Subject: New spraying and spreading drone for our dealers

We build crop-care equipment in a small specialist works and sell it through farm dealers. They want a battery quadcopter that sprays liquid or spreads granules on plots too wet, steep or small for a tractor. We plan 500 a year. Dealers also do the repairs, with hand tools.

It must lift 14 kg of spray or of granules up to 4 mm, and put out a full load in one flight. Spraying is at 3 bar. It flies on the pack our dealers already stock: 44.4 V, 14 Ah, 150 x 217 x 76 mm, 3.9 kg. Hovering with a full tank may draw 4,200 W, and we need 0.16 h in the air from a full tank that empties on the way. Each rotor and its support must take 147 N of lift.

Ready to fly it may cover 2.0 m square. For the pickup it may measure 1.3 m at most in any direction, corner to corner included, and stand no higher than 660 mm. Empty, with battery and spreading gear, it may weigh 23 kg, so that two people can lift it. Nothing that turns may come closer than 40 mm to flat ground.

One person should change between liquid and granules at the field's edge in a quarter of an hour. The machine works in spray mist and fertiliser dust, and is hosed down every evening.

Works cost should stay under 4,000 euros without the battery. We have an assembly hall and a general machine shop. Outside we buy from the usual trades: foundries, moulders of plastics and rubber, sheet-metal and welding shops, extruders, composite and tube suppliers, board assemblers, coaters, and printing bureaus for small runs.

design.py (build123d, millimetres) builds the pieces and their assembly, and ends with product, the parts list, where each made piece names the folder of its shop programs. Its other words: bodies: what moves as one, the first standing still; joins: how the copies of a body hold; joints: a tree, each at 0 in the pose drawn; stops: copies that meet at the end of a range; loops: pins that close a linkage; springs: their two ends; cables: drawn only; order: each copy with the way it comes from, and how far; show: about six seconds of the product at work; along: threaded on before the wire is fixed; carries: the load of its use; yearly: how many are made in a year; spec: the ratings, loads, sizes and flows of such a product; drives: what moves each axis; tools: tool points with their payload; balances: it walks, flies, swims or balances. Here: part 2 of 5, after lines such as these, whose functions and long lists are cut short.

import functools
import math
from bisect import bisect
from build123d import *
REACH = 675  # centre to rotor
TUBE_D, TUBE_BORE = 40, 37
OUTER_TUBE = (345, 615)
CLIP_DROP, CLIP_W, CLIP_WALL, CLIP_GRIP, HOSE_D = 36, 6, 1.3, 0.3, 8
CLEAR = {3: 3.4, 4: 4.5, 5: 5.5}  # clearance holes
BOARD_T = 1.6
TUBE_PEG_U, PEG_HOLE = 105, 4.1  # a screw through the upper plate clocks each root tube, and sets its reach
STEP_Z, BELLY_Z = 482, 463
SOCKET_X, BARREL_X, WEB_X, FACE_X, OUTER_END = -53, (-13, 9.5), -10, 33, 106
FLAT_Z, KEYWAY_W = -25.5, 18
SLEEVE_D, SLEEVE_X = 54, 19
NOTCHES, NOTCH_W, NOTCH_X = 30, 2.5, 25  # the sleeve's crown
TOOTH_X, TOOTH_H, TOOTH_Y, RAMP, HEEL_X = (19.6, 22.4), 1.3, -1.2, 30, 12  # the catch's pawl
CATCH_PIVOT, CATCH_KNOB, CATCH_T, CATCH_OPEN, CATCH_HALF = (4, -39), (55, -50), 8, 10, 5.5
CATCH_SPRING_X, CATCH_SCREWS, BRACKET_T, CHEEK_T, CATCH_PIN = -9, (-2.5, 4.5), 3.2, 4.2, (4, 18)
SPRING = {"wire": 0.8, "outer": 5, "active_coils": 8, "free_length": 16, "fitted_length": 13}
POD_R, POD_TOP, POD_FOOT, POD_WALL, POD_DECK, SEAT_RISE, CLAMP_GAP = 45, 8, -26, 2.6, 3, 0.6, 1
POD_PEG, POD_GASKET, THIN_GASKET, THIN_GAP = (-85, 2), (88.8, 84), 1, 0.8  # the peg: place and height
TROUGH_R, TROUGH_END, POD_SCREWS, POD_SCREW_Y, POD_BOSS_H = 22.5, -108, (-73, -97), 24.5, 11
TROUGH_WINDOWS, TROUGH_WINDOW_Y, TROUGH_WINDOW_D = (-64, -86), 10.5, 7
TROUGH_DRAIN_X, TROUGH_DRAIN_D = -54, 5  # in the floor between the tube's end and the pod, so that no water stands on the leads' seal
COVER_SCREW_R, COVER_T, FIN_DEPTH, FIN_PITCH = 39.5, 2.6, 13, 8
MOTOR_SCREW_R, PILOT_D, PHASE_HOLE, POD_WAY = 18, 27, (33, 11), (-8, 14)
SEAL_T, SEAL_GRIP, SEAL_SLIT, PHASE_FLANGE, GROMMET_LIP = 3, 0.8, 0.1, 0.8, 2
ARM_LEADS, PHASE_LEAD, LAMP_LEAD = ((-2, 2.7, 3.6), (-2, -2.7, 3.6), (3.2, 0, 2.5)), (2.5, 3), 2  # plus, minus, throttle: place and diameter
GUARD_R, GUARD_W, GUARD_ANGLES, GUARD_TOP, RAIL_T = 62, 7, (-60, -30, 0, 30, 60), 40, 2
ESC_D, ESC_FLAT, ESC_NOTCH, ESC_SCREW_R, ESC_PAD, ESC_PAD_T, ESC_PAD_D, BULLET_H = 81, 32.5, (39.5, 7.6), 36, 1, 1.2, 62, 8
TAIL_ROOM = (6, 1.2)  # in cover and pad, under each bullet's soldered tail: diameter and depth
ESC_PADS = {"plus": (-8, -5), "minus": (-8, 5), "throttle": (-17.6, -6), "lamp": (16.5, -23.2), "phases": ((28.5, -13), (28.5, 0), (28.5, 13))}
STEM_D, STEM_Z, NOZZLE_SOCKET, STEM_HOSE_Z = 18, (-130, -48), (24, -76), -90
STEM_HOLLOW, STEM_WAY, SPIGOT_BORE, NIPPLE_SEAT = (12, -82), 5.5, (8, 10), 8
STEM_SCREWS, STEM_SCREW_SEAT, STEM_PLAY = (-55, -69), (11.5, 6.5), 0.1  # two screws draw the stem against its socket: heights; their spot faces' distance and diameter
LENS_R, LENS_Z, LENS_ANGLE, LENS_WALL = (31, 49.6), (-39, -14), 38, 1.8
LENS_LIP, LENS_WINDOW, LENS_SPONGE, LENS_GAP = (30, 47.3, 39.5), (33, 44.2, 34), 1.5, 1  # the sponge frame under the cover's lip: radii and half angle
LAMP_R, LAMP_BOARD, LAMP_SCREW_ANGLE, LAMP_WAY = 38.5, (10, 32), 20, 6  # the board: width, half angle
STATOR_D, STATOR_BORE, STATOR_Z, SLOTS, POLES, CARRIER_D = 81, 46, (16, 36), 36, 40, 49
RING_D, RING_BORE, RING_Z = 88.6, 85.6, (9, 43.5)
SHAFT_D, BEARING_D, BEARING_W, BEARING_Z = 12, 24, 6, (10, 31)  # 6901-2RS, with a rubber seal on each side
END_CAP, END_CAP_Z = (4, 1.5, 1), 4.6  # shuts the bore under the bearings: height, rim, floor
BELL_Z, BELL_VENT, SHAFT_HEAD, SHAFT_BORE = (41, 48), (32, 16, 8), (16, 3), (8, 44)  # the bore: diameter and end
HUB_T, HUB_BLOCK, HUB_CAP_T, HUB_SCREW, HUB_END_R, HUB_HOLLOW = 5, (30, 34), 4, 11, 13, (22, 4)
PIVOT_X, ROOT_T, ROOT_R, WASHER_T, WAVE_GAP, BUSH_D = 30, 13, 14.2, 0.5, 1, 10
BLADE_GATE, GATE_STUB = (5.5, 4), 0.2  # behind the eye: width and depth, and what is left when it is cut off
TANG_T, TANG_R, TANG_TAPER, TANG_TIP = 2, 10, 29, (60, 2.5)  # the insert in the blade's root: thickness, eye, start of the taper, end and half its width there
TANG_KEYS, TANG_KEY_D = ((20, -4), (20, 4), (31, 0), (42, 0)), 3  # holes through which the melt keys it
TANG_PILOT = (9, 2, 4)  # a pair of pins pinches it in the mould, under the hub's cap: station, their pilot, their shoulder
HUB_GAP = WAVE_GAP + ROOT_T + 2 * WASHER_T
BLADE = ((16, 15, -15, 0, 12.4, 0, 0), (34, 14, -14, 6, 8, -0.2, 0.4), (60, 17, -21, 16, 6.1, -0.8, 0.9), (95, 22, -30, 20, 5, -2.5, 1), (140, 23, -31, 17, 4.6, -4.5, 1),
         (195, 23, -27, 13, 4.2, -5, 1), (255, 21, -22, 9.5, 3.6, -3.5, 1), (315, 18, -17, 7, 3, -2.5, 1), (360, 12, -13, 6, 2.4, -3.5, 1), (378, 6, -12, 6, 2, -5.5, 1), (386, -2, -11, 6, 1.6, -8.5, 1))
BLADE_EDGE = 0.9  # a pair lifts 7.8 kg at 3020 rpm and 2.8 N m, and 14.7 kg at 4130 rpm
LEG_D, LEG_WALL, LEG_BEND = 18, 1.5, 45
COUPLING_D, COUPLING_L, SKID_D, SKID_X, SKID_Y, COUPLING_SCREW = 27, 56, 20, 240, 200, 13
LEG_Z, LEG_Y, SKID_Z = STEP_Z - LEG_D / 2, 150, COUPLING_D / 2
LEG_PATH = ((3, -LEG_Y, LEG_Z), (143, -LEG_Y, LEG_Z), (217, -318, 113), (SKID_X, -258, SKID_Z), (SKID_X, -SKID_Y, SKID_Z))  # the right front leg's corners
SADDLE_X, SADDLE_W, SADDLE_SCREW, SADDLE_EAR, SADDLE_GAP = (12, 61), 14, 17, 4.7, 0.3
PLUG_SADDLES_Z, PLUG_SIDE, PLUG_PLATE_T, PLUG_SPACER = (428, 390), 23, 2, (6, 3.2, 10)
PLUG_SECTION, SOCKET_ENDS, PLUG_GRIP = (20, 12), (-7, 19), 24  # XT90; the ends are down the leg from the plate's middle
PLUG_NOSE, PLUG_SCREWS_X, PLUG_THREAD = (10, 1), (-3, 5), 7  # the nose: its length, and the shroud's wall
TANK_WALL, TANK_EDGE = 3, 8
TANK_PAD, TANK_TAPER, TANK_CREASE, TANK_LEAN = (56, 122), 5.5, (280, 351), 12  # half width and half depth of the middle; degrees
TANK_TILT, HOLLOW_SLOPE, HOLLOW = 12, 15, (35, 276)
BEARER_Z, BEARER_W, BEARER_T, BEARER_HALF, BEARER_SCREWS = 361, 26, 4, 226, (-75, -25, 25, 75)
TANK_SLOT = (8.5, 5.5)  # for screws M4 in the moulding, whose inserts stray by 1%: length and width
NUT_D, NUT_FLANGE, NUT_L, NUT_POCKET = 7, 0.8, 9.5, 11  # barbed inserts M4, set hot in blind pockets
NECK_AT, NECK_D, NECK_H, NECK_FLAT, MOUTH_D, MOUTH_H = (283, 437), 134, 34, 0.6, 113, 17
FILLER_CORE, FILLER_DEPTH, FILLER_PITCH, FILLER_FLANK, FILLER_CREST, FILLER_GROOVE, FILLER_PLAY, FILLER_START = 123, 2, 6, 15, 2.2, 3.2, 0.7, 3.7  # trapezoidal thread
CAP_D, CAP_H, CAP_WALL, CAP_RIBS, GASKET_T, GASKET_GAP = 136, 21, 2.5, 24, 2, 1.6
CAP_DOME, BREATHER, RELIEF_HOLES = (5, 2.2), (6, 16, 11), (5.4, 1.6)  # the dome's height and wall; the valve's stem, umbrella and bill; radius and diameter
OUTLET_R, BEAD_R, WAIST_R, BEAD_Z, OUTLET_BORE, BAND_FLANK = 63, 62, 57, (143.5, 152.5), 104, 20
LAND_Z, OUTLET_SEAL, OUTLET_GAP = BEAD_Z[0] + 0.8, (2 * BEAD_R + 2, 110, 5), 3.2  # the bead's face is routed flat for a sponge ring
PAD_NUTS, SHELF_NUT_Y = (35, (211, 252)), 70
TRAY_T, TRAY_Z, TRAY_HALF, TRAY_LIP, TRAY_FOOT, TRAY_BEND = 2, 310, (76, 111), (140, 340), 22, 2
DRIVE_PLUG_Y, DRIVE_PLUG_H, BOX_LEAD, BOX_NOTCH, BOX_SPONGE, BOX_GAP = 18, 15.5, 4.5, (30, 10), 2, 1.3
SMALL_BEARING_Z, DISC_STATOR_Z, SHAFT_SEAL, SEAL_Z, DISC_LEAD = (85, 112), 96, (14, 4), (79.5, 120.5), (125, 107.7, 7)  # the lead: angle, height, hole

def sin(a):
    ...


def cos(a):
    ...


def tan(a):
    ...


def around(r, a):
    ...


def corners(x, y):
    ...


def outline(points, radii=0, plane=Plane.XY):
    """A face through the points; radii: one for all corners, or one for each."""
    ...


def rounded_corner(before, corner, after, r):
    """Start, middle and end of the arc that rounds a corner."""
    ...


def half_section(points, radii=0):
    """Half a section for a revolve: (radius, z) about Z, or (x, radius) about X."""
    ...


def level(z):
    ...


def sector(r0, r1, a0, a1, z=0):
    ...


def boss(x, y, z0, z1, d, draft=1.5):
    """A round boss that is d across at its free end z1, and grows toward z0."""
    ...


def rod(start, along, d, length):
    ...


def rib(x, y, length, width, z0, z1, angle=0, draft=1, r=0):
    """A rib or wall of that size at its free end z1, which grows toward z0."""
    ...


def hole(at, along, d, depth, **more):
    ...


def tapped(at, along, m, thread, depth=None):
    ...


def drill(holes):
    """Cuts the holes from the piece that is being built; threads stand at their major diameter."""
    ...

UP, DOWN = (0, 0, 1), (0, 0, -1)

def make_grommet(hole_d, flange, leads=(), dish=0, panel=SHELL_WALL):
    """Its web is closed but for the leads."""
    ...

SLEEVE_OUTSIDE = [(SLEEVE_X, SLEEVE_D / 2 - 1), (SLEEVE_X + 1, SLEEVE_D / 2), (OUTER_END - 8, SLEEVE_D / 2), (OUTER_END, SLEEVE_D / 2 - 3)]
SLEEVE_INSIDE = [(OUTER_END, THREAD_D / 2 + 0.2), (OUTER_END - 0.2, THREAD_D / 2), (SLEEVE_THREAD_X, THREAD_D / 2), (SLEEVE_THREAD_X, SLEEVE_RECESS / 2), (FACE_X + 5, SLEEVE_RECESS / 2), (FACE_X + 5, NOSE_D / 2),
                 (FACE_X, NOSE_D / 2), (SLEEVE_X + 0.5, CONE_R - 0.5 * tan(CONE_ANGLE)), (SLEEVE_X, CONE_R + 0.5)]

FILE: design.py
def make_lock_sleeve():
    """Runs on the outer knuckle's thread, and wedges its cone on the root knuckle's nose; the catch's pawl clicks over its crown. Both threads are hard anodised."""
    with BuildPart() as sleeve:
        revolve(half_section(SLEEVE_OUTSIDE + SLEEVE_INSIDE), Axis.X)
        with BuildSketch(Plane.YZ.offset(NOTCH_X)):
            with PolarLocations(SLEEVE_D / 2, NOTCHES, 90):
                Rectangle(12, NOTCH_W)
        extrude(amount=SLEEVE_X - NOTCH_X, mode=Mode.SUBTRACT)
    return sleeve.part


CATCH_STOP = (CATCH_PIVOT[0] + 9 * cos(CATCH_OPEN) - (CATCH_HALF + 2) * sin(CATCH_OPEN), CATCH_PIVOT[1] - 9 * sin(CATCH_OPEN) - (CATCH_HALF + 2) * cos(CATCH_OPEN))
CATCH_TOP, CATCH_PLAY = CATCH_PIVOT[1] + CATCH_HALF, 0.3
SPRING_TOP = FLAT_Z - 1.2
SPRING_FOOT = SPRING_TOP - SPRING["fitted_length"]
BRACKET_HOLES = [hole((x, -KEYWAY_W / 2, z), (0, 1, 0), CATCH_PIN[0], KEYWAY_W + 1) for x, z in (CATCH_PIVOT, CATCH_STOP)]
CATCH_HOLES = [hole((CATCH_PIVOT[0], -CATCH_T / 2, CATCH_PIVOT[1]), (0, 1, 0), 4.15, CATCH_T + 1), hole((CATCH_KNOB[0], -CATCH_T / 2, CATCH_KNOB[1]), (0, 1, 0), 5.8, CATCH_T + 2, ream=5.97),
               hole((CATCH_SPRING_X, 0, CATCH_TOP), DOWN, 5.3, CATCH_TOP - SPRING_FOOT)]


def make_catch_bracket(moulded=False):
    inner, foot = CATCH_T / 2 + CATCH_PLAY, FLAT_Z - BRACKET_T
    with BuildPart() as bracket:
        extrude(outline([(BARREL_X[0], FLAT_Z), (18, FLAT_Z), (17.3, -52), (13, -59), (8, -58), (BARREL_X[0] + 0.4, -37)], [0, 0, 3, 2, 3, 3], Plane.XZ), amount=10, both=True)
        add(rib(0, 0, 60, 2 * (inner + CHEEK_T), FLAT_Z + 1, -60, draft=0.6), mode=Mode.INTERSECT)
        add(rib(0, 0, 60, 2 * inner, -60, foot, draft=0.6), mode=Mode.SUBTRACT)
        add([rod((x, 0, FLAT_Z), DOWN, 3.2, 5) for x in CATCH_SCREWS] + [rod((CATCH_SPRING_X, 0, SPRING_TOP), DOWN, 5.3, 5)], mode=Mode.SUBTRACT)
        if not moulded:
            drill(BRACKET_HOLES)
    return bracket.part


HEEL_Z, TOOTH_Z = FLAT_Z - BRACKET_T, TOOTH_H - SLEEVE_D / 2
TOOTH_END = TOOTH_X[1] + (TOOTH_Z - HEEL_Z) / tan(RAMP)


def catch_outline():
    """The heel rests on the bracket; the pawl before it stands in the sleeve's crown, and is ramped toward the sleeve."""
    (x, z), top, under, (back, front) = CATCH_KNOB, CATCH_TOP, CATCH_PIVOT[1] - CATCH_HALF, TOOTH_X
    return outline([(-14, top), (HEEL_X - 3, top), (HEEL_X, HEEL_Z), (back, HEEL_Z), (back, TOOTH_Z), (front, TOOTH_Z), (front + (TOOTH_Z + 35) / tan(RAMP), -35), (x + 7.5, z + 6), (x + 7.5, z - 7.5),
                    (x - 6, z - 7.5), (32, under), (-14, under)], [1, 2, 1, 0, 0, 0, 0, 7, 7, 7, 8, 3])


def make_catch():
    """A ratchet: the crown lifts the pawl by its ramp when the sleeve is tightened, and meets its steep face when it turns loose."""
    y = CATCH_T / 2
    with BuildPart() as catch:
        extrude(Plane.XZ * catch_outline(), amount=y, both=True)
        with BuildSketch(Plane.YZ.offset(TOOTH_X[0])):
            Polygon((-y, HEEL_Z), (TOOTH_Y, HEEL_Z), (TOOTH_Y, TOOTH_Z), (y, TOOTH_Z - (y - TOOTH_Y) * tan(RAMP)), (y, TOOTH_Z + 1), (-y, TOOTH_Z + 1), align=None)
        extrude(amount=TOOTH_END - TOOTH_X[0], mode=Mode.SUBTRACT)
        drill(CATCH_HOLES)
    return catch.part


def lead_seal(way, leads):
    """A rubber disc that is pressed into a way. It is slit from each hole to its rim, and goes round leads that have their plugs on."""
    with BuildPart() as seal:
        with BuildSketch():
            Circle((way + SEAL_GRIP) / 2)
            for x, y, d in leads:
                with Locations((x, y)):
                    Circle(d / 2, mode=Mode.SUBTRACT)
                    Rectangle(way, SEAL_SLIT, math.degrees(math.atan2(y, x)), align=(Align.MIN, Align.CENTER), mode=Mode.SUBTRACT)
        extrude(amount=SEAL_T)
    return seal.part


PHASE_LEADS = [(*around(PHASE_LEAD[0], a), PHASE_LEAD[1]) for a in (60, 180, -60)]
ROOT_LEADS = [(y, z, d) for (y, z), (_, _, d) in zip(((3.6, 11), (-3.6, 11), (0, -2)), ARM_LEADS)]
LAMP_LEADS, DISC_LEADS = [(0, 0, LAMP_LEAD)], [(0, 0, BOX_LEAD)]


def make_root_grommet():
    return lead_seal(TUBE_BORE, ROOT_LEADS)


def make_arm_seal():
    return lead_seal(POD_WAY[1], ARM_LEADS)


def make_phase_seal():
    """A grommet with a flange on each side of the pod's deck. The stator's leads are drawn through before they get their plugs."""
    return make_grommet(PHASE_HOLE[1] + SEAL_GRIP, PHASE_FLANGE, PHASE_LEADS, panel=POD_DECK - SEAT_RISE)


def make_lamp_seal():
    return lead_seal(LAMP_WAY, LAMP_LEADS)


def make_housing_seal():
    return lead_seal(DISC_LEAD[2], DISC_LEADS)


def make_hose_clip():
    """A slit ring that springs over the arm, with an eye for the hose; the tube's axis is z."""
    with BuildPart() as clip:
        with BuildSketch():
            Circle(TUBE_D / 2 + CLIP_WALL)
            with Locations((0, -CLIP_DROP)):
                Circle(HOSE_D / 2 + 2)
            with Locations((0, -CLIP_DROP + 8)):
                Rectangle(8, 16)
            Circle(TUBE_D / 2 - CLIP_GRIP, mode=Mode.SUBTRACT)
            with Locations((0, TUBE_D / 2)):
                Rectangle(2, 6, mode=Mode.SUBTRACT)
            with Locations((0, -CLIP_DROP)):
                Circle(HOSE_D / 2 + 0.2, mode=Mode.SUBTRACT)
            with Locations((0, -CLIP_DROP + 10.3)):
                SlotOverall(8, 4.4, rotation=90, mode=Mode.SUBTRACT)
        extrude(amount=CLIP_W / 2, both=True)
    return clip.part


# ---- Motor pods
PARTING = -CLAMP_GAP / 2
TUBE_END_X = OUTER_TUBE[1] - REACH
POD_SCREW_PLACES = [(x, s * POD_SCREW_Y) for x in POD_SCREWS for s in (-1, 1)]
COVER_SCREWS = [around(COVER_SCREW_R, a) for a in range(45, 360, 90)]
MOTOR_SCREWS = [around(MOTOR_SCREW_R, a) for a in range(45, 360, 90)]
LENS_SCREWS = [around(LAMP_R, 180 + s * LAMP_SCREW_ANGLE) for s in (-1, 1)]
COVER_FOOT = POD_FOOT - COVER_T
LAMP_BOARD_Z, LENS_RIM, UPSTAND_R = COVER_FOOT - BOARD_T, COVER_FOOT - LENS_GAP, LENS_LIP[1] + 0.3
POD_HOLES = [*[tapped((x, y, POD_FOOT), UP, 3, 7) for x, y in COVER_SCREWS], hole((-POD_R - 1.5, 0, POD_WAY[0]), (1, 0, 0), POD_WAY[1], 7.5)]
SEAT_R, SEAT_STOCK = CARRIER_D / 2 + 0.5, 0.4


def trough(side, end):
    """Half of the tube clamp's outside, above (1) or below (-1) the split, from its mouth to end."""
    half = rod((TROUGH_END, 0, 0), (1, 0, 0), 2 * TROUGH_R, end - TROUGH_END)
    return half & rib((TROUGH_END + end) / 2, 0, end - TROUGH_END - 1.5, 60, -side * PARTING, side * 26, draft=1.5)


def pod_clamp_cores():
    """The tube's seat with the peg that clocks it, the leads' way past its end, and the screws' holes."""
    seat = rod((TROUGH_END - 1, 0, 0), (1, 0, 0), TUBE_D, TUBE_END_X - TROUGH_END + 1).cut(rod((POD_PEG[0], 0, -TUBE_D / 2 - 1), UP, PEG_HOLE - 0.2, POD_PEG[1] + 1))
    way = rod((TUBE_END_X, 0, 0), (1, 0, 0), TUBE_BORE, 20).cut(boss(0, 0, POD_FOOT, POD_TOP + 20, 2 * POD_R + 0.2, 0.8))
    return [seat, way] + [boss(x, y, PARTING + 1, -POD_BOSS_H - 1, CLEAR[4], 1) for x, y in POD_SCREW_PLACES]


def pod_deck_cores():
    return [boss(x, 0, POD_TOP - POD_DECK - 1, POD_TOP + 1, d, 1.5) for x, d in (PHASE_HOLE, (0, PILOT_D - 1.4))]


def make_pod(cast=False):
    r, inner, deck = POD_R, POD_R - POD_WALL, POD_TOP - POD_DECK
    with BuildPart() as pod:
        revolve(half_section([(0, POD_FOOT), (r - 0.5, POD_FOOT), (r, PARTING), (r - 0.3, POD_TOP - SEAT_RISE), (SEAT_R + 1, POD_TOP - SEAT_RISE), (SEAT_R, POD_TOP), (SEAT_R - 1, POD_TOP + cast * SEAT_STOCK), (0, POD_TOP + cast * SEAT_STOCK)], [0, 0, 0, 1.5, 0, 0, 0, 0]), Axis.Z)
        add(trough(-1, -36))
        add([rib(x, 0, 9, 2 * POD_SCREW_Y + 9, PARTING, -POD_BOSS_H, draft=1.5, r=4.4) for x in POD_SCREWS])
        room = Solid.revolve(half_section([(0, POD_FOOT), (inner - 0.5, POD_FOOT), (inner - 1.3, deck), (0, deck)], [0, 0, 1.5, 0]), 360, Axis.Z)
        add(room.cut(*[rib(*around(COVER_SCREW_R + 3, a), 12.2, 6.2, deck + 1, POD_FOOT - 1, a, 1.2, 3) for a in range(45, 360, 90)]), mode=Mode.SUBTRACT)
        add(pod_clamp_cores() + pod_deck_cores(), mode=Mode.SUBTRACT)
        add([boss(x, s * TROUGH_WINDOW_Y, -TROUGH_R, -POD_BOSS_H - 2, TROUGH_WINDOW_D, 2) for x in TROUGH_WINDOWS for s in (-1, 1)], mode=Mode.SUBTRACT)
        add(boss(TROUGH_DRAIN_X, 0, -TROUGH_R - 1, 1 - TUBE_BORE / 2, TROUGH_DRAIN_D, 5), mode=Mode.SUBTRACT)
        with BuildSketch(level(POD_FOOT)):  # the rim stands back for the gasket; the screws' bosses meet the cover
            Circle(r)
            Circle(inner - 0.55, mode=Mode.SUBTRACT)
        extrude(amount=THIN_GAP, mode=Mode.SUBTRACT)
        if not cast:
            add([rod((0, 0, deck), UP, PILOT_D, 5)] + [rod((x, y, deck), UP, CLEAR[4], 5) for x, y in MOTOR_SCREWS], mode=Mode.SUBTRACT)
            drill(POD_HOLES)
    return pod.part


POD_CAP_HOLES = [tapped((x, y, POD_BOSS_H), DOWN, 4, 12.5, 14) for x, y in POD_SCREW_PLACES]


def pod_cap_core():
    return rod((TROUGH_END - 1, 0, 0), (1, 0, 0), TUBE_D, 70) & rib(-POD_R - 45, 0, 80, 60, -1, 26, draft=2)


def make_pod_cap(cast=False):
    end = -POD_R - 1
    with BuildPart() as cap:
        add(trough(1, end))
        add([boss(x, y, -PARTING, POD_BOSS_H, 8.4) for x, y in POD_SCREW_PLACES])
        add([rod((x - 2, 0, 0), (1, 0, 0), 2 * TROUGH_R + 2.4, 4) & rib(x, 0, 2.6, 60, POD_BOSS_H - 3, 26) for x in POD_SCREWS])  # ribs from boss to boss
        add(pod_cap_core(), mode=Mode.SUBTRACT)
        if not cast:
            drill(POD_CAP_HOLES)
    return cap.part


GUARD_BARS = [around(GUARD_R, a) for a in GUARD_ANGLES]
ESC_SCREWS = [around(ESC_SCREW_R, a) for a in (0, 120, 240)]
SUPPLY_TAILS, PHASE_TAILS = ([(-x, -y) for x, y in pads] for pads in ((ESC_PADS["plus"], ESC_PADS["minus"]), ESC_PADS["phases"]))
POD_COVER_HOLES = [*[tapped((x, y, GUARD_TOP), DOWN, 3, 7) for x, y in GUARD_BARS], *[tapped((x, y, POD_FOOT + ESC_PAD), DOWN, 3, 5.5, 7) for x, y in ESC_SCREWS],
                   *[tapped((x, y, COVER_FOOT), UP, 3, 8.5, 10) for x, y in LENS_SCREWS], *[hole((0, STEM_SCREW_SEAT[0], z), (0, -1, 0), CLEAR[3], 3.5) for z in STEM_SCREWS]]


def guard_arc(width, z):
    """The guard's curved rail, with round ends."""
    with BuildSketch(level(z)) as arc:
        SlotArc(Edge.make_three_point_arc(*[Vector(*around(GUARD_R, a)) for a in (GUARD_ANGLES[0], 0, GUARD_ANGLES[-1])]), width)
    return arc.sketch


def lamp_sector(inner, outer, half_angle, z=0):
    return sector(inner, outer, 180 - half_angle, 180 + half_angle, z)


def cover_cores():
    dimples = [boss(x, y, POD_FOOT + 1, POD_FOOT - TAIL_ROOM[1], TAIL_ROOM[0], 15) for x, y in SUPPLY_TAILS + PHASE_TAILS]
    return dimples + [boss(x, y, POD_FOOT + 1, COVER_FOOT - 1, d, 2) for (x, y), d in [*((p, CLEAR[3]) for p in COVER_SCREWS), ((0.5 - LAMP_R, 0), LAMP_WAY)]]


def make_pod_cover(cast=False):
    """The controller's finned heat sink, with the guard's bars and the nozzle's socket."""
    top, under, (socket_d, socket_z) = POD_FOOT, COVER_FOOT, NOZZLE_SOCKET
    with BuildPart() as cover:
        add(boss(0, 0, top, under, 2 * POD_R - 1.2, 2))
        extrude(lamp_sector(*LENS_LIP, under), amount=COVER_T, dir=UP, taper=-2)  # roofs the lamp
        loft([guard_arc(GUARD_W + 0.6, top), guard_arc(GUARD_W, top - 6.5)], ruled=True)
        add([rib(*around((POD_R + GUARD_R) / 2 - 3, a), GUARD_R - POD_R + 6, 3.4, top, top - 6, a, 2) for a in GUARD_ANGLES])
        add([boss(x, y, top, GUARD_TOP, 5.6, 0.7) for x, y in GUARD_BARS])
        add([rib(5, y, 66 - y * y / 22, 1.8, under + 1, top - FIN_DEPTH, draft=2, r=0.7) for y in (k * FIN_PITCH for k in range(-3, 4))])
        add([boss(x, y, under + 1, top - 8.5, 6.4, 2) for x, y in ESC_SCREWS])
        add([boss(x, y, top - 1, top + ESC_PAD, 6, 3) for x, y in ESC_SCREWS])
        add([boss(x, y, top - 1, top + 4, 5.4, 2) for x, y in LENS_SCREWS])
        add(boss(0, 0, under + 1, socket_z, socket_d, 0.8))
        add(boss(0, 0, socket_z - 1, under, STEM_D - 2.6, 1.1), mode=Mode.SUBTRACT)
        add(cover_cores(), mode=Mode.SUBTRACT)
        if not cast:
            add(rod((0, 0, STEM_Z[1]), DOWN, STEM_D + STEM_PLAY, 40), mode=Mode.SUBTRACT)
            add([rod((0, STEM_SCREW_SEAT[0], z), (0, 1, 0), STEM_SCREW_SEAT[1], 2) for z in STEM_SCREWS], mode=Mode.SUBTRACT)
            drill(POD_COVER_HOLES)
    return cover.part


def make_guard_rail():
    with BuildPart() as rail:
        extrude(guard_arc(GUARD_W + 0.6, 0), amount=RAIL_T)
        with Locations(*GUARD_BARS):
            Hole(CLEAR[3] / 2)
    return rail.part


def make_motor_board():
    """It lies turned half round in the pod; the flat clears the lens's bosses, and the notches the cover's."""
    with BuildPart() as board:
        with BuildSketch():
            Circle(ESC_D / 2)
            with Locations((ESC_FLAT, 0)):
                Rectangle(ESC_D, ESC_D, align=(Align.MIN, Align.CENTER), mode=Mode.SUBTRACT)
            with PolarLocations(ESC_NOTCH[0] + 2, 4, 45):
                SlotCenterToCenter(4, ESC_NOTCH[1], mode=Mode.SUBTRACT)
            with Locations(*[(-x, -y) for x, y in ESC_SCREWS]):
                Circle(1.6, mode=Mode.SUBTRACT)
        extrude(amount=BOARD_T)
    return board.part


def make_pod_gasket():
    return ring(*POD_GASKET, THIN_GASKET)


def make_thermal_pad():
    with BuildPart() as pad:
        with BuildSketch():
            Circle(ESC_PAD_D / 2)
            with Locations((PHASE_TAILS[0][0] + TAIL_ROOM[0] / 2, 0)):
                Rectangle(ESC_PAD_D, ESC_PAD_D, align=(Align.MAX, Align.CENTER), mode=Mode.SUBTRACT)
            with Locations(*SUPPLY_TAILS):
                Circle(TAIL_ROOM[0] / 2, mode=Mode.SUBTRACT)
        extrude(amount=ESC_PAD_T)
    return pad.part


def make_lamp_board():
    with BuildPart() as board:
        with BuildSketch():
            add(lamp_sector(LAMP_R - LAMP_BOARD[0] / 2, LAMP_R + LAMP_BOARD[0] / 2, LAMP_BOARD[1]))
            with Locations(*LENS_SCREWS):
                Circle(1.6, mode=Mode.SUBTRACT)
        extrude(amount=BOARD_T)
    return board.part


def lens_form(profile, radii, wall=0):
    """A part of a ring about the motor's axis, on the arm's side, with drafted ends."""
    with BuildPart() as form:
        revolve(half_section(profile, radii).rotate(Axis.Z, 130), Axis.Z, 100)
        for s in (-1, 1):
            split(bisect_by=Plane((0, 0, COVER_FOOT), z_dir=(*around(1, 180 + s * (LENS_ANGLE - 90)), tan(1.5))).offset(wall), keep=Keep.TOP)
    return form.part


def lens_room():
    inner, floor = LENS_R[0] + LENS_WALL, LENS_Z[0] + LENS_WALL
    return lens_form([(inner - 0.03, COVER_FOOT + 1), (inner + 0.3, floor), (POD_R + 0.2, floor), (POD_R + 0.5, COVER_FOOT + 1)], [0, 0.5, 2, 0], LENS_WALL)


def lens_notch():
    return rod((4 - POD_R, 0, 0), (-1, 0, 0), 2 * TROUGH_R + 0.3, 40)


def make_lamp_lens():
    """Hugs the pod's lower rim under the arm. Its bosses seat on the lamp board, and its rim presses the sponge frame; the upstand drains at both ends."""
    (inner, outer), (foot, top) = LENS_R, LENS_Z
    with BuildPart() as lens:
        add(lens_form([(inner, LENS_RIM), (inner + 0.3, foot), (outer - 0.7, foot), (outer, top), (UPSTAND_R + (top - LENS_RIM) * tan(1.5), top), (UPSTAND_R, LENS_RIM)], [0, 2, 5, 0, 0, 0]))
        add(lens_room(), mode=Mode.SUBTRACT)
        add([boss(x, y, foot + 1, LAMP_BOARD_Z, 6.2) for x, y in LENS_SCREWS])
        add([lens_notch()] + [boss(x, y, LAMP_BOARD_Z + 1, foot, 3.1, 0.6) for x, y in LENS_SCREWS], mode=Mode.SUBTRACT)
    return lens.part


def make_lens_seal():
    """Closed-cell sponge, squeezed by a third."""
    with BuildPart() as seal:
        with BuildSketch():
            add(lamp_sector(*LENS_LIP))
            add(lamp_sector(*LENS_WINDOW), mode=Mode.SUBTRACT)
        extrude(amount=LENS_SPONGE)
    return seal.part


STEM_HOLES = [tapped((-NIPPLE_SEAT, 0, STEM_HOSE_Z), (1, 0, 0), 5, 8.5, 9.8), *[tapped((0, STEM_D / 2, z), (0, -1, 0), 3, 4.5, 6) for z in STEM_SCREWS]]
STEM_SEAT = [(SPIGOT_BORE[0] / 2 + 0.5, STEM_Z[0]), (SPIGOT_BORE[0] / 2, STEM_Z[0] + 1.2), (SPIGOT_BORE[0] / 2, STEM_Z[0] + SPIGOT_BORE[1]), (STEM_WAY / 2, STEM_Z[0] + SPIGOT_BORE[1])]
STEM_WAY_TOP, NIPPLE_FACE = STEM_HOSE_Z + 3, 10


def make_nozzle_stem():
    """The liquid comes in at the side and runs down to the nozzle's spigot; the hollow above it stays dry."""
    (foot, top), (hollow, floor), r = STEM_Z, STEM_HOLLOW, STEM_D / 2
    with BuildPart() as stem:
        revolve(half_section([*STEM_SEAT, (STEM_WAY / 2, STEM_WAY_TOP), (0, STEM_WAY_TOP), (0, floor), (hollow / 2, floor), (hollow / 2, top), (r, top), (r, foot)]), Axis.Z)
        add(rod((-NIPPLE_SEAT, 0, STEM_HOSE_Z), (-1, 0, 0), NIPPLE_FACE, 2), mode=Mode.SUBTRACT)
        drill(STEM_HOLES)
    return stem.part


NIPPLE_THREAD, NIPPLE_HEX, NIPPLE_END = 5, 3, 14


def make_hose_nipple():
    """Its sealing face lies on z = 0; the union nut grips the hose on the tail"""
    with BuildPart() as nipple:
        with BuildSketch():
            RegularPolygon(4, 6, major_radius=False)
        extrude(amount=NIPPLE_HEX)
        revolve(half_section([(0, -NIPPLE_THREAD), (2, -NIPPLE_THREAD), (2.5, 0.5 - NIPPLE_THREAD), (2.5, NIPPLE_HEX), (5, NIPPLE_HEX), (5, 10), (HOSE_D / 2, 11), (2.5, 11), (2.5, NIPPLE_END), (0, NIPPLE_END)]), Axis.Z)
        add(rod((0, 0, -NIPPLE_THREAD), UP, 2.5, 20), mode=Mode.SUBTRACT)
    return nipple.part


NOZZLE_CLAMP = (-12.5, 4.5)  # the collar's screw: x, z above the stem's end
SPIGOT_R, RING_GROOVE = SPIGOT_BORE[0] / 2 - 0.1, (2.8, 4, 6.1)  # for an O-ring 5.5 x 1.5: radius, from, to


def make_nozzle_body():
    """A diaphragm check valve beside the passage, and a slit collar for the stem, whose end lies on z = 0."""
    (x, z), (groove, low, high) = NOZZLE_CLAMP, RING_GROOVE
    with BuildPart() as body:
        revolve(half_section([(2.5, -40), (9.2, -40), (9.5, -39.3), (9.5, -38.5), (9, -38.5), (9, -2), (12.5, -2), (12.5, 8), (11.5, 9), (STEM_D / 2, 9), (STEM_D / 2, 0), (SPIGOT_R, 0),
                              (SPIGOT_R, low), (groove, low), (groove, high), (SPIGOT_R, high), (SPIGOT_R, 9), (1.5, 9), (1.5, 0), (2.5, -1)]), Axis.Z)
        with Locations((x + 1, 0, z)):
            Box(9, 10, 8)
        with Locations((0, 0, -18)):
            revolve(half_section([(-4, 0), (-4, 9), (-14, 10), (-14, 15), (-28, 15), (-29, 13), (-29, 8.5), (-44, 8), (-45, 7), (-45, 0)]).moved(Pos(0, 0, -18)), Axis((0, 0, -18), (1, 0, 0)))
        add([rod((-15, *(around(15, a)[0], around(15, a)[1] - 18)), (-1, 0, 0), 4.5, 12) for a in range(0, 360, 60)])
        with Locations((x, 0, z + 0.5)):
            Box(14, 1, 10, mode=Mode.SUBTRACT)
        add([rod((0, 0, 0), UP, STEM_D, 9) - rod((0, 0, 0), UP, 2 * SPIGOT_R, 9), rod((x, 6, z), (0, -1, 0), 3, 12), rod((x, 5, z), (0, 1, 0), 6, 8), rod((x, 0, z), (0, 1, 0), 3.4, 6)], mode=Mode.SUBTRACT)
    return body.part


def make_nozzle_cap():
    with BuildPart() as cap:
        revolve(half_section([(9, -37), (12, -37), (14.5, -40), (14.5, -52), (12, -55), (11.5, -63), (6, -63), (6, -42), (8, -42), (8, -40), (9.5, -40), (9.5, -38.5), (9, -38.5)]), Axis.Z)
        with PolarLocations(14, 4, 45), Locations((0, 0, -46)):
            Box(4, 5, 12)
    return cap.part

def make_nozzle_tip():
    with BuildPart() as tip:
        revolve(half_section([(2.5, -40), (8, -40), (8, -42), (6, -42), (6, -64.5), (4, -66), (0.6, -66), (0.6, -63), (2.5, -60)]), Axis.Z)
        with Locations((0, 0, -66)):
            Box(1, 14, 3, mode=Mode.SUBTRACT)
    return tip.part


# ---- Motors and propellers
CARRIER_TOP = BEARING_Z[1] + BEARING_W
CARRIER_OUTSIDE = [(PILOT_D / 2 - 0.5, POD_TOP - 2.5), (PILOT_D / 2 - 0.02, POD_TOP - 2), (PILOT_D / 2 - 0.02, POD_TOP), (CARRIER_D / 2, POD_TOP), (CARRIER_D / 2, STATOR_Z[0]),
                   (STATOR_BORE / 2 - 0.025, STATOR_Z[0]), (STATOR_BORE / 2 - 0.025, CARRIER_TOP - 0.6), (STATOR_BORE / 2 - 0.6, CARRIER_TOP)]
BEARING_SEAT = BEARING_D / 2 - 0.007  # N7
CARRIER_INSIDE = [(BEARING_D / 2 + 0.3, CARRIER_TOP), (BEARING_SEAT, CARRIER_TOP - 0.3), (BEARING_SEAT, BEARING_Z[1]), (10.5, BEARING_Z[1]), (10.5, BEARING_Z[0] + BEARING_W),
                  (BEARING_SEAT, BEARING_Z[0] + BEARING_W), (BEARING_SEAT, POD_TOP - 2), (BEARING_D / 2 + 0.5, POD_TOP - 2.5)]
CARRIER_HOLES = [*[tapped((x, y, POD_TOP), UP, 4, 8) for x, y in MOTOR_SCREWS], *[hole((*around(MOTOR_SCREW_R, a + b), POD_TOP), UP, 7.5, 25) for a in range(0, 360, 90) for b in (-15, 15)]]


def make_stator_carrier():
    with BuildPart() as carrier:
        revolve(half_section(CARRIER_OUTSIDE + CARRIER_INSIDE), Axis.Z)
        drill(CARRIER_HOLES)
    return carrier.part


def make_end_cap():
    """A rubber-clad steel cup; its floor lies on z = 0."""
    r, (high, rim, floor) = BEARING_D / 2, END_CAP
    with BuildPart() as cap:
        revolve(half_section([(0, 0), (r, 0), (r, high - 0.5), (r - 0.3, high), (r - rim, high), (r - rim, floor), (0, floor)], [0, 0.5, 0, 0, 0, 0.5, 0]), Axis.Z)
    return cap.part


def make_stator():
    with BuildPart() as stator:
        with BuildSketch(level(STATOR_Z[0])):
            Circle(STATOR_D / 2)
            Circle(STATOR_BORE / 2, mode=Mode.SUBTRACT)
            with PolarLocations(STATOR_D / 2, SLOTS):
                Rectangle(3, 1.6, mode=Mode.SUBTRACT)
        extrude(amount=STATOR_Z[1] - STATOR_Z[0])
    return stator.part


def make_end_winding():
    with BuildPart() as winding:
        revolve(half_section([(29, 0), (39, 0), (39, 2.5), (37.5, 4), (30.5, 4), (29, 2.5)]), Axis.Z)
        with Locations((0, 0, 4)), PolarLocations(34, SLOTS):
            Box(12, 1, 6, mode=Mode.SUBTRACT)
    return winding.part


def make_magnet_ring():
    with BuildPart() as ring:
        revolve(half_section([(RING_BORE / 2, RING_Z[0]), (RING_D / 2, RING_Z[0]), (RING_D / 2, RING_Z[1]), (RING_BORE / 2, RING_Z[1])]), Axis.Z)
        with BuildSketch(level(STATOR_Z[0])):
            with PolarLocations(STATOR_D / 2 + 0.4, POLES):
                Rectangle(2.4, 5.2, align=(Align.MIN, Align.CENTER))
        extrude(amount=STATOR_Z[1] - STATOR_Z[0])
    return ring.part


HUB_SCREWS = corners(HUB_SCREW, HUB_SCREW)
BELL_OUTSIDE = [(7.3, CARRIER_TOP), (7.7, CARRIER_TOP + 0.4), (7.7, BELL_Z[0]), (RING_BORE / 2 - 0.5, BELL_Z[0]), (RING_BORE / 2 - 0.025, BELL_Z[0] + 0.5), (RING_BORE / 2 - 0.025, RING_Z[1]),
                (RING_D / 2, RING_Z[1]), (RING_D / 2, RING_Z[1] + 1), (RING_D / 2 - 2, RING_Z[1] + 2), (23, BELL_Z[1])]
BELL_HOLES = [*[tapped((x, y, BELL_Z[1]), DOWN, 4, 9, 10.5) for x, y in HUB_SCREWS], *[hole((*around(BELL_VENT[0], 360 * k / BELL_VENT[2]), BELL_Z[1]), DOWN, BELL_VENT[1], 9) for k in range(BELL_VENT[2])]]
BELL_BORE = SHAFT_D - 0.03


def make_motor_bell():
    with BuildPart() as bell:
        revolve(half_section([(BELL_BORE / 2, CARRIER_TOP), *BELL_OUTSIDE, (BELL_BORE / 2, BELL_Z[1])]), Axis.Z)
        drill(BELL_HOLES)
    return bell.part


CLIP_GROOVE = (11.5, BEARING_Z[0] - 1.1)  # DIN 471 12 x 1
SHAFT_FOOT, SHAFT_TOP = POD_TOP - 1.5, BELL_Z[1] + SHAFT_HEAD[1]


def make_motor_shaft():
    r, (groove, low), head = SHAFT_D / 2, CLIP_GROOVE, SHAFT_HEAD[0] / 2 - 0.02
    with BuildPart() as shaft:
        revolve(half_section([(0, SHAFT_FOOT), (r - 0.5, SHAFT_FOOT), (r, SHAFT_FOOT + 0.8), (r, low), (groove / 2, low), (groove / 2, BEARING_Z[0]), (r, BEARING_Z[0]), (r, BELL_Z[1]),
                         (head, BELL_Z[1]), (head, SHAFT_TOP - 0.5), (head - 0.5, SHAFT_TOP), (0, SHAFT_TOP)]), Axis.Z)
        add(rod((0, 0, SHAFT_BORE[1]), DOWN, SHAFT_BORE[0], SHAFT_BORE[1] - SHAFT_FOOT), mode=Mode.SUBTRACT)
    return shaft.part


def hub_outline():
    x, y = HUB_BLOCK[0] / 2, HUB_BLOCK[1] / 2
    tip = PIVOT_X + HUB_END_R
    return outline([(x, y), (-x, y), (-tip, HUB_END_R - 0.5), (-tip, 0.5 - HUB_END_R), (-x, -y), (x, -y), (tip, 0.5 - HUB_END_R), (tip, HUB_END_R - 0.5)], [0, 0, 12, 12, 0, 0, 12, 12])


HUB_HOLES = [tapped((s * PIVOT_X, 0, 0), UP, 5, HUB_T + 2, HUB_T + 4) for s in (-1, 1)]


def make_hub():
    with BuildPart() as hub:
        extrude(hub_outline(), amount=HUB_T)
        with BuildSketch(level(HUB_T)):
            Rectangle(*HUB_BLOCK)
        extrude(amount=HUB_GAP)
        add([rod((0, 0, 0), UP, SHAFT_HEAD[0], 30), rod((0, 0, HUB_HOLLOW[1]), UP, HUB_HOLLOW[0], 30)] + [rod((x, y, 0), UP, CLEAR[4], 30) for x, y in HUB_SCREWS], mode=Mode.SUBTRACT)
        drill(HUB_HOLES)
    return hub.part


def make_hub_cap():
    with BuildPart() as cap:
        with BuildSketch():
            add(hub_outline())
            Circle(SHAFT_HEAD[0] / 2, mode=Mode.SUBTRACT)
            with Locations(*HUB_SCREWS):
                Circle(CLEAR[4] / 2, mode=Mode.SUBTRACT)
            with Locations((PIVOT_X, 0), (-PIVOT_X, 0)):
                Circle(CLEAR[5] / 2, mode=Mode.SUBTRACT)
        extrude(amount=HUB_CAP_T)
    return cap.part


def blade_camber(row, s):
    """The point of the mean line at s, from 0 at the leading edge to 1 at the trailing edge."""
    x, lead, trail, pitch, _, rise, full = row
    y = lead + (trail - lead) * s
    return Vector(x, y, rise + y * tan(pitch) + full * 0.14 * (lead - trail) * s * (1 - s))


def blade_section(row):
    thick, full = row[4], row[6]
    shares = [(1 - cos(18 * k)) / 2 for k in range(11)]
    foil = lambda s: BLADE_EDGE + (thick - BLADE_EDGE) * 2.6 * math.sqrt(s) * (1 - s) * (1 - math.exp(-40 * s))
    bar = lambda s: thick * (0.33 + 0.67 * (1 - abs(2 * s - 1) ** 6))
    half = [Vector(0, 0, (full * foil(s) + (1 - full) * bar(s)) / 2) for s in shares]
    upper, lower = ([blade_camber(row, s) + h * side for s, h in zip(shares, half)] for side in (1, -1))
    return Wire([Edge.make_spline(upper, parameters=shares), Edge.make_line(upper[-1], lower[-1]), Edge.make_spline(lower, parameters=shares), Edge.make_line(lower[0], upper[0])])


def blade_rows():
    """The table at closer steps, so that the loft runs fair."""
    stations = [r[0] for r in BLADE]
    slopes = [[(b[i] - a[i]) / (b[0] - a[0]) for i in range(7)] for a, b in zip(BLADE[:1] + BLADE[:-1], BLADE[1:] + BLADE[-1:])]
    rows = []
    for x in (*range(stations[0], stations[-3], 18), stations[-2] - 6, stations[-2] + 2, stations[-1]):
        k = min(bisect(stations, x), len(BLADE) - 1) - 1
        h = stations[k + 1] - stations[k]
        t = (x - stations[k]) / h
        row = [(1 + 2 * t) * (1 - t) ** 2 * a + t * (1 - t) ** 2 * h * p + t * t * (3 - 2 * t) * b + t * t * (t - 1) * h * q for a, b, p, q in zip(BLADE[k], BLADE[k + 1], slopes[k], slopes[k + 1])]
        rows.append((*row[:6], min(row[6], 1)))
    return rows


TANG = Pos(0, 0, -TANG_T / 2)  # in the blade's middle plane


def make_blade_insert():
    """It shares the pull with the nylon eye, and parts the thick root into two walls that can be packed"""
    (tip, half), (pilot_x, pilot_d, _) = TANG_TIP, TANG_PILOT
    with BuildPart() as insert:
        with BuildSketch():
            Circle(TANG_R)
            add(outline([(0, -TANG_R), (TANG_TAPER, -TANG_R), (tip, -half), (tip, half), (TANG_TAPER, TANG_R), (0, TANG_R)], [0, 30, half, half, 30, 0]))
            Circle(BUSH_D / 2 + 0.1, mode=Mode.SUBTRACT)
            with Locations(*TANG_KEYS):
                Circle(TANG_KEY_D / 2, mode=Mode.SUBTRACT)
            with Locations((pilot_x, 0)):
                Circle(pilot_d / 2, mode=Mode.SUBTRACT)
        extrude(amount=TANG_T)
    return insert.part


def blade_form():
    """The left blade with its insert. Eye and neck carry the flapping moment, and a pull of 1.4 kN in hover and 2.7 at full speed."""
    shank, r, (pilot_x, pilot_d, shoulder) = HUB_BLOCK[0] / 2 - PIVOT_X, ROOT_R, TANG_PILOT
    with BuildPart() as blade:
        add(Solid.make_loft([blade_section(row) for row in blade_rows()]))
        with BuildSketch():
            Circle(r)
            add(outline([(0, r), (2, r), (5, -shank), (BLADE[0][0] + 1, -shank), (BLADE[0][0] + 1, shank), (5, shank), (2, -r), (0, -r)]))
        extrude(amount=ROOT_T / 2, both=True, taper=2)
        with Locations((-r - GATE_STUB, 0)):
            Box(2, *BLADE_GATE, align=(Align.MIN, Align.CENTER, Align.CENTER))
        Cylinder(BUSH_D / 2 + 0.1, ROOT_T, mode=Mode.SUBTRACT)
        add([rod((pilot_x, 0, -TANG_T / 2), UP, pilot_d, TANG_T), *(rod((pilot_x, 0, s * TANG_T / 2), (0, 0, s), shoulder, ROOT_T) for s in (-1, 1))], mode=Mode.SUBTRACT)
    return blade.part


def make_left_blade():
    """Turns anticlockwise, seen from above."""
    with BuildPart() as blade:
        add(blade_form())
        add(TANG * make_blade_insert(), mode=Mode.SUBTRACT)
    return blade.part


def make_right_blade():
    with BuildPart() as blade:
        add(make_left_blade().mirror(Plane.XZ))
    return blade.part


# ---- Landing gear
def leg_corners(side):
    return [Vector(side * x, y, z) for x, y, z in LEG_PATH]


def leg_path(side):
    points = leg_corners(side)
    arcs = [[points[0]], *(rounded_corner(a, b, c, LEG_BEND) for a, b, c in zip(points, points[1:], points[2:])), [points[-1]]]
    edges = []
    for arc, following in zip(arcs, arcs[1:]):
        edges += [Edge.make_three_point_arc(*arc)] if len(arc) == 3 else []
        edges.append(Edge.make_line(arc[-1], following[0]))
    return Wire(edges)


def leg_holes(side):
    return [hole((side * SKID_X, -SKID_Y - COUPLING_SCREW, SKID_Z + LEG_D / 2), DOWN, CLEAR[4], LEG_D + 1), hole((side * SADDLE_X[0], -LEG_Y, STEP_Z), DOWN, PEG_HOLE, 5)]


def leg(side):
    path = leg_path(side)
    with BuildPart() as tube:
        with BuildSketch(Plane(path @ 0, z_dir=path % 0)):
            Circle(LEG_D / 2)
            Circle(LEG_D / 2 - LEG_WALL, mode=Mode.SUBTRACT)
        sweep(path=path)
        drill(leg_holes(side))
    return tube.part


def make_right_leg():
    return leg(1)


def make_left_leg():
    return leg(-1)


SKID_HALF = SKID_Y - 0.5
SKID_HOLES = [hole((0, s * (SKID_Y - COUPLING_SCREW), SKID_D / 2), DOWN, CLEAR[4], SKID_D + 1) for s in (-1, 1)]


def make_skid():
    with BuildPart() as skid:
        with BuildSketch(Plane.XZ):
            Circle(SKID_D / 2)
            Circle(SKID_D / 2 - LEG_WALL, mode=Mode.SUBTRACT)
        extrude(amount=SKID_HALF, both=True)
        drill(SKID_HOLES)
    return skid.part


COUPLING_SEATS, COUPLING_BORES = ((8, 2.3 - COUPLING_D / 2), (9, COUPLING_D / 2 - 1)), (LEG_D + 0.25, SKID_D + 0.25)  # spot faces of head and nut: diameter, height


def make_skid_coupling():
    """The leg comes from -x, the skid from +x; the bolts' heads are sunk in its underside."""
    r, end, (small, large) = COUPLING_D / 2, COUPLING_L / 2, (d / 2 for d in COUPLING_BORES)
    with BuildPart() as coupling:
        revolve(half_section([(-end, small + 0.5), (-end, r - 1), (1 - end, r), (end - 1, r), (end, r - 1), (end, large + 0.5), (end - 0.5, large), (0.5, large), (0.5, small), (0.5 - end, small)]), Axis.X)
        for x in (-COUPLING_SCREW, COUPLING_SCREW):
            add([rod((x, 0, -r), UP, CLEAR[4], COUPLING_D), *(rod((x, 0, z), (0, 0, z), d, 3) for d, z in COUPLING_SEATS)], mode=Mode.SUBTRACT)
    return coupling.part


SADDLE_TOP = LEG_D / 2 - SADDLE_GAP
SADDLE_SEAT = SADDLE_TOP - SADDLE_EAR


def saddle_seat():
    r = LEG_D / 2
    with BuildPart() as seat:
        with BuildSketch(Plane.YZ):
            Circle(r)
            add(outline([(r, 0), (r + 0.3, r), (-r - 0.3, r), (-r, 0)]))
        extrude(amount=SADDLE_W, both=True)
    return seat.part


def make_leg_saddle():
    """The tube lies along x, and is drawn toward +z."""
    r, out = LEG_D / 2, LEG_D / 2 + 3
    with BuildPart() as saddle:
        with BuildSketch(Plane.YZ):
            Circle(out)
            add(outline([(out, 0), (out + 0.3, SADDLE_TOP), (-out - 0.3, SADDLE_TOP), (-out, 0)]))
        extrude(amount=SADDLE_W, both=True)
        add(rib(0, 0, SADDLE_W - 0.7, 40, SADDLE_TOP, -out - 1), mode=Mode.INTERSECT)
        add(rib(0, 0, SADDLE_W - 0.1, 2 * SADDLE_SCREW + 11, SADDLE_TOP, SADDLE_SEAT, r=5))
        add(saddle_seat(), mode=Mode.SUBTRACT)
        add([rod((0, s * SADDLE_SCREW, 0), UP, CLEAR[4], r) for s in (-1, 1)], mode=Mode.SUBTRACT)
    return saddle.part


LEG_WAY = (Vector(*LEG_PATH[2]) - Vector(*LEG_PATH[1])).normalized()  # down the right front leg
LEG_LEAN = math.degrees(math.atan2(LEG_WAY.X, -LEG_WAY.Z))


def on_leg(z):
    return Vector(*LEG_PATH[1]) + LEG_WAY * ((z - LEG_Z) / LEG_WAY.Z)


# The right bearer's inner face lies on the two right legs: x along the aircraft, y up the legs, z outward.
BEARER = Plane((on_leg(BEARER_Z).X, 0, BEARER_Z), x_dir=(0, 1, 0), z_dir=(cos(LEG_LEAN), 0, sin(LEG_LEAN))).offset(LEG_D / 2)
BEARER_SADDLES = [Plane((on_leg(BEARER_Z).X, s * on_leg(BEARER_Z).Y, BEARER_Z), x_dir=(LEG_WAY.X, s * LEG_WAY.Y, LEG_WAY.Z), z_dir=BEARER.z_dir) for s in (1, -1)]
BEARER_BOLTS = [tuple(BEARER.to_local_coords(p.from_local_coords((0, y, 0))))[:2] for p in BEARER_SADDLES for y in (-SADDLE_SCREW, SADDLE_SCREW)]


def make_bearer():
    with BuildPart() as bearer:
        with BuildSketch():
            RectangleRounded(2 * BEARER_HALF, BEARER_W, 6)
            with Locations(*BEARER_BOLTS):
                Circle(CLEAR[4] / 2, mode=Mode.SUBTRACT)
            with Locations(*[(x, 0) for x in BEARER_SCREWS]):
                SlotOverall(*TANK_SLOT, mode=Mode.SUBTRACT)
        extrude(amount=BEARER_T)
    return bearer.part


# The plug's plate lies behind the right front leg: x down the leg, y toward the middle, z to the rear.
PLUG_FRAME = Plane(on_leg(sum(PLUG_SADDLES_Z) / 2), x_dir=LEG_WAY, z_dir=LEG_WAY.cross(Vector(-1, 0, 0)).normalized())
PLUG_SADDLE_X = (on_leg(PLUG_SADDLES_Z[0]) - on_leg(PLUG_SADDLES_Z[1])).length / 2
PLUG_SCREWS = [(x, PLUG_SIDE) for x in PLUG_SCREWS_X]


def make_plug_plate():
    x = PLUG_SADDLE_X + SADDLE_W / 2
    with BuildPart() as plate:
        with BuildSketch():
            add(outline([(x, -SADDLE_SCREW - 6), (x, PLUG_SIDE + 6), (-x, PLUG_SIDE + 6), (-x, -SADDLE_SCREW - 6)], 6))
            with Locations(*PLUG_SCREWS):
                Circle(CLEAR[3] / 2, mode=Mode.SUBTRACT)
            with Locations(*corners(PLUG_SADDLE_X, SADDLE_SCREW)):
                Circle(CLEAR[4] / 2, mode=Mode.SUBTRACT)
        extrude(amount=PLUG_PLATE_T)
    return plate.part


def plug_face(x, wall=0):
    """The XT90's section, keyed by one cut corner; its back lies on z = 0."""
    y, z = PLUG_SECTION[0] / 2 - wall, wall - PLUG_SECTION[1]
    return outline([(y, -wall), (y, z + 3), (y - 3, z), (-y, z), (-y, -wall)], 1, Plane.YZ.offset(x))


def make_payload_socket():
    """The live half. It stands on spacers, clear of the saddles, and opens down the leg."""
    (back, mouth), (deep, wall) = SOCKET_ENDS, PLUG_NOSE
    with BuildPart() as socket:
        extrude(plug_face(back), amount=mouth - back, dir=(1, 0, 0))
        extrude(plug_face(mouth, wall), amount=deep, dir=(-1, 0, 0), mode=Mode.SUBTRACT)
        add([rod((x, 0, 0), DOWN, 3, PLUG_THREAD) for x in PLUG_SCREWS_X], mode=Mode.SUBTRACT)
    return socket.part


def make_payload_plug():
    """The free half, on the drive board's lead; it is tight in the socket."""
    mouth, (deep, wall) = SOCKET_ENDS[1], PLUG_NOSE
    with BuildPart() as plug:
        extrude(plug_face(mouth), amount=PLUG_GRIP, dir=(1, 0, 0))
        chamfer(plug.edges().group_by(Axis.X)[-1], 0.8)
        extrude(plug_face(mouth, wall - 0.02), amount=deep, dir=(-1, 0, 0))
    return plug.part


# ---- Tank
TANK_SIDE = BEARER.offset(BEARER_T + NUT_FLANGE)
NECK = Plane((NECK_AT[0], 0, NECK_AT[1]), x_dir=(cos(TANK_TILT), 0, -sin(TANK_TILT)), z_dir=(sin(TANK_TILT), 0, cos(TANK_TILT)))
HALF_TURN = Rot(0, 0, 180)


def xz(plane, *at):
    p = plane.from_local_coords(at)
    return p.X, p.Z


def hollow_z(x):
    return HOLLOW[1] + (x - HOLLOW[0]) * tan(HOLLOW_SLOPE)


# The right half as seen from the front: corner and its radius; a negative radius is hollow.
TANK_OUTLINE = [((48, 172), 150), ((160, 222), 260), ((262, 314), 300), (xz(NECK, 86, 0, 0), 10), (xz(NECK, -80, 0, 0), 10), (xz(TANK_SIDE, 0, 21, 0), 14), (xz(TANK_SIDE, 0, -22, 0), -10),
                ((118, hollow_z(118)), -120), (HOLLOW, -150)]
OUTLET = [(BEAD_R, BEAD_Z[0]), (BEAD_R, BEAD_Z[1]), (WAIST_R, BEAD_Z[1] + (BEAD_R - WAIST_R) * tan(BAND_FLANK)), (WAIST_R, 160), (OUTLET_R, 165), (OUTLET_R + 14, 196), (OUTLET_R + 14, 210)]


def inset(points, wall):
    """The corners of an anticlockwise outline whose sides have moved in by wall."""
    points = [Vector(*p) for p in points]
    out = []
    for a, b, c in zip(points[-1:] + points, points, points[1:] + points[:1]):
        m, n = (Vector(-d.Y, d.X).normalized() for d in (b - a, c - b))
        out.append(tuple(b + (m + n) * (wall / (1 + m.dot(n))))[:2])
    return out


def tank_faces(wall):
    """The planes that bound the front right quarter; z points outward."""
    (x, y), (cx, cz) = TANK_PAD, TANK_CREASE
    side = Plane((x, -y, 0), z_dir=(sin(TANK_TAPER), -cos(TANK_TAPER), 0))
    crease = Vector(cx, (cx - x) * tan(TANK_TAPER) - y, cz)
    along = Vector(1, tan(TANK_TAPER), -tan(TANK_TILT))
    upper = Plane(crease, z_dir=side.z_dir.rotate(Axis((0, 0, 0), along), -TANK_LEAN))
    return side.offset(-wall), upper.offset(-wall)


@functools.cache
def tank_core():
    """The V with sharp edges, smaller all round by the radius of its edges."""
    e = TANK_EDGE
    points = [p for p, _ in TANK_OUTLINE] + [(-x, z) for (x, z), _ in TANK_OUTLINE[::-1]]
    radii = [abs(r - e) for _, r in TANK_OUTLINE]
    side, upper = tank_faces(e)
    block = Solid.make_box(900, 900, 900, Plane((-450, -450, 0)))
    flanks = block.split(side, Keep.TOP).fuse(block.split(upper, Keep.TOP) & Solid.make_box(300, 900, 900, Plane((168, -450, 0))))
    with BuildPart() as core:
        extrude(outline(inset(points, e), radii + radii[::-1], Plane.XZ), amount=TANK_PAD[1] - e, both=True)
        add([flanks, flanks.mirror(Plane.YZ), flanks.mirror(Plane.XZ), HALF_TURN * flanks], mode=Mode.SUBTRACT)
    return core.part.solid()


def turned_wall(points, wall):
    """The solid of revolution inside a wall that lines the points; the melt rounds its corners."""
    points = [(-wall, points[0][1]), *points, (-wall, points[-1][1])]
    turns = [(Vector(*b) - Vector(*a)).cross(Vector(*c) - Vector(*b)).Z for a, b, c in zip(points, points[1:], points[2:])]
    radii = [0, *(bool(wall) * (1.6 if t > 0 else wall) for t in turns), 0]
    return Solid.revolve(half_section(inset(points, wall), radii), 360, Axis.Z)


def thread_turns(r, tip, z, halves):
    """Half turns of the fillers' thread, from z on +x; its tip, that wide, lies at r."""
    depth = FILLER_DEPTH + 0.5
    root = tip / 2 + depth * tan(FILLER_FLANK)
    section = half_section([(r - depth, z - root), (r, z - tip / 2), (r, z + tip / 2), (r - depth, z + root)])
    half = Solid.sweep(section, Edge.make_helix(FILLER_PITCH, FILLER_PITCH / 2, r, (0, 0, z)), is_frenet=True)
    return [Pos(0, 0, k * FILLER_PITCH / 2) * Rot(0, 0, 180 * k) * half for k in range(halves)]


@functools.cache
def tank_form(wall=0):
    """The closed moulding's outside, or with a wall its inside."""
    r, thread = NECK_D / 2, FILLER_CORE / 2 - 0.1 * wall  # the melt gathers behind the thread
    neck = NECK * turned_wall([(r + 2, -20), (r + 2, 0.5), (r, 4), (r, NECK_H - 5), (thread, NECK_H), (thread, NECK_H + MOUTH_H)], wall).split(level(-5), Keep.TOP)
    if not wall:  # flats for the trimming vises
        neck = neck.cut(*[NECK * Solid.make_box(40, 5, NECK_H - 8, Plane((-20, y, 8))) for y in (r - NECK_FLAT, NECK_FLAT - r - 5)])
    with BuildPart() as form:
        add(tank_core().offset_3d([], TANK_EDGE - wall))
        add([neck, HALF_TURN * neck, turned_wall(OUTLET, wall)])
        if wall:  # the melt runs off the necks' inner edges
            add([turn * NECK.location * Pos(0, 0, -5) * Solid.make_cone(r + 2.7, r - 2.3, 5) for turn in (Rot(), HALF_TURN)])
        else:
            for half in thread_turns(thread + FILLER_DEPTH, FILLER_CREST, NECK_H + FILLER_START, 3):
                ridge = NECK * (half & Solid.make_box(FILLER_CORE - 0.4, 200, 100, Plane((0.2 - thread, -100, 0))))  # it fades out at the mould's parting
                add([ridge, HALF_TURN * ridge])
    return form.part


FRONT = Plane((0, -TANK_PAD[1], 0), x_dir=(1, 0, 0), z_dir=(0, -1, 0))  # x to the right, y up, z forward
BACK = Plane((0, TANK_PAD[1], 0), x_dir=(-1, 0, 0), z_dir=(0, 1, 0))
PAD_SCREWS = [(s * PAD_NUTS[0], z) for z in PAD_NUTS[1] for s in (-1, 1)]
TRAY_NUT_X = TRAY_HALF[0] + 13
TRAY_SEAT = Plane((TRAY_NUT_X, 0, hollow_z(TRAY_NUT_X)), x_dir=(cos(HOLLOW_SLOPE), 0, sin(HOLLOW_SLOPE)), z_dir=(-sin(HOLLOW_SLOPE), 0, cos(HOLLOW_SLOPE)))
SIDE_NUTS = [turn * TANK_SIDE.location * Pos(x, 0) * Rot(180, 0, 0) for turn in (Rot(), HALF_TURN) for x in BEARER_SCREWS]
TRAY_NUTS = [turn * TRAY_SEAT.location * Pos(0, y) for turn in (Rot(), HALF_TURN) for y in (-SHELF_NUT_Y, SHELF_NUT_Y)]
FRONT_NUTS, BACK_NUTS = ([face.location * Pos(x, z) for x, z in PAD_SCREWS] for face in (FRONT, BACK))
TANK_NUTS = SIDE_NUTS + TRAY_NUTS + FRONT_NUTS + BACK_NUTS


def insert_pocket():
    """Left by a round-nosed pin in the mould."""
    return Solid.revolve(half_section([(0, 0), (NUT_D / 2, 0), (NUT_D / 2, -NUT_POCKET), (0, -NUT_POCKET)], [0, 0, NUT_POCKET - NUT_L, 0]), 360, Axis.Z)


def make_tank_insert():
    """Its barbs and knurl stand 0.3 over the pocket, and melt into it"""
    with BuildPart() as nut:
        add([rod((0, 0, 0), DOWN, NUT_D, NUT_L), rod((0, 0, 0), UP, NUT_D + 2, NUT_FLANGE)])
        add(rod((0, 0, NUT_FLANGE), DOWN, 4, NUT_FLANGE + NUT_L), mode=Mode.SUBTRACT)
    return nut.part


def make_tank():
    """The melt covers each insert's pocket with a closed boss, so that no fixing pierces the wall."""
    r, foot = NUT_D / 2 + TANK_WALL, -NUT_POCKET - TANK_WALL
    cover = Solid.revolve(half_section([(0, 1 - TANK_WALL), (r + 1.4, 1 - TANK_WALL), (r, -1.2 - TANK_WALL), (r, foot), (0, foot)], [0, 0, 0, TANK_WALL + NUT_POCKET - NUT_L, 0]), 360, Axis.Z)
    with BuildPart() as tank:
        add(tank_form())
        add(tank_form(TANK_WALL), mode=Mode.SUBTRACT)
        add([n * cover for n in TANK_NUTS])
        add([n * insert_pocket() for n in TANK_NUTS], mode=Mode.SUBTRACT)
        mouth = NECK * rod((0, 0, NECK_H + MOUTH_H + 1), DOWN, MOUTH_D, 8)
        add([mouth, HALF_TURN * mouth, rod((0, 0, BEAD_Z[0] - 1), UP, OUTLET_BORE, 5), rod((0, 0, LAND_Z), DOWN, 2 * BEAD_R + 2, 2)], mode=Mode.SUBTRACT)
    return tank.part


CAP_ROOF = NECK_H + MOUTH_H + GASKET_GAP  # above the tank's shoulder
CAP_FOOT, DOME_TOP = CAP_WALL - CAP_H + 1, CAP_WALL + CAP_DOME[0]
GASKET = (FILLER_CORE + 3, MOUTH_D - 1)
CAP_BORE = FILLER_CORE / 2 + FILLER_PLAY
CAP_RELIEF, GASKET_GROOVE = (-3.2, -9.2), (-0.2, -2.2)
CAP_THREAD_Z = NECK_H + FILLER_START - CAP_ROOF - FILLER_PITCH + 0.4  # the gasket lifts the cap until the flanks meet
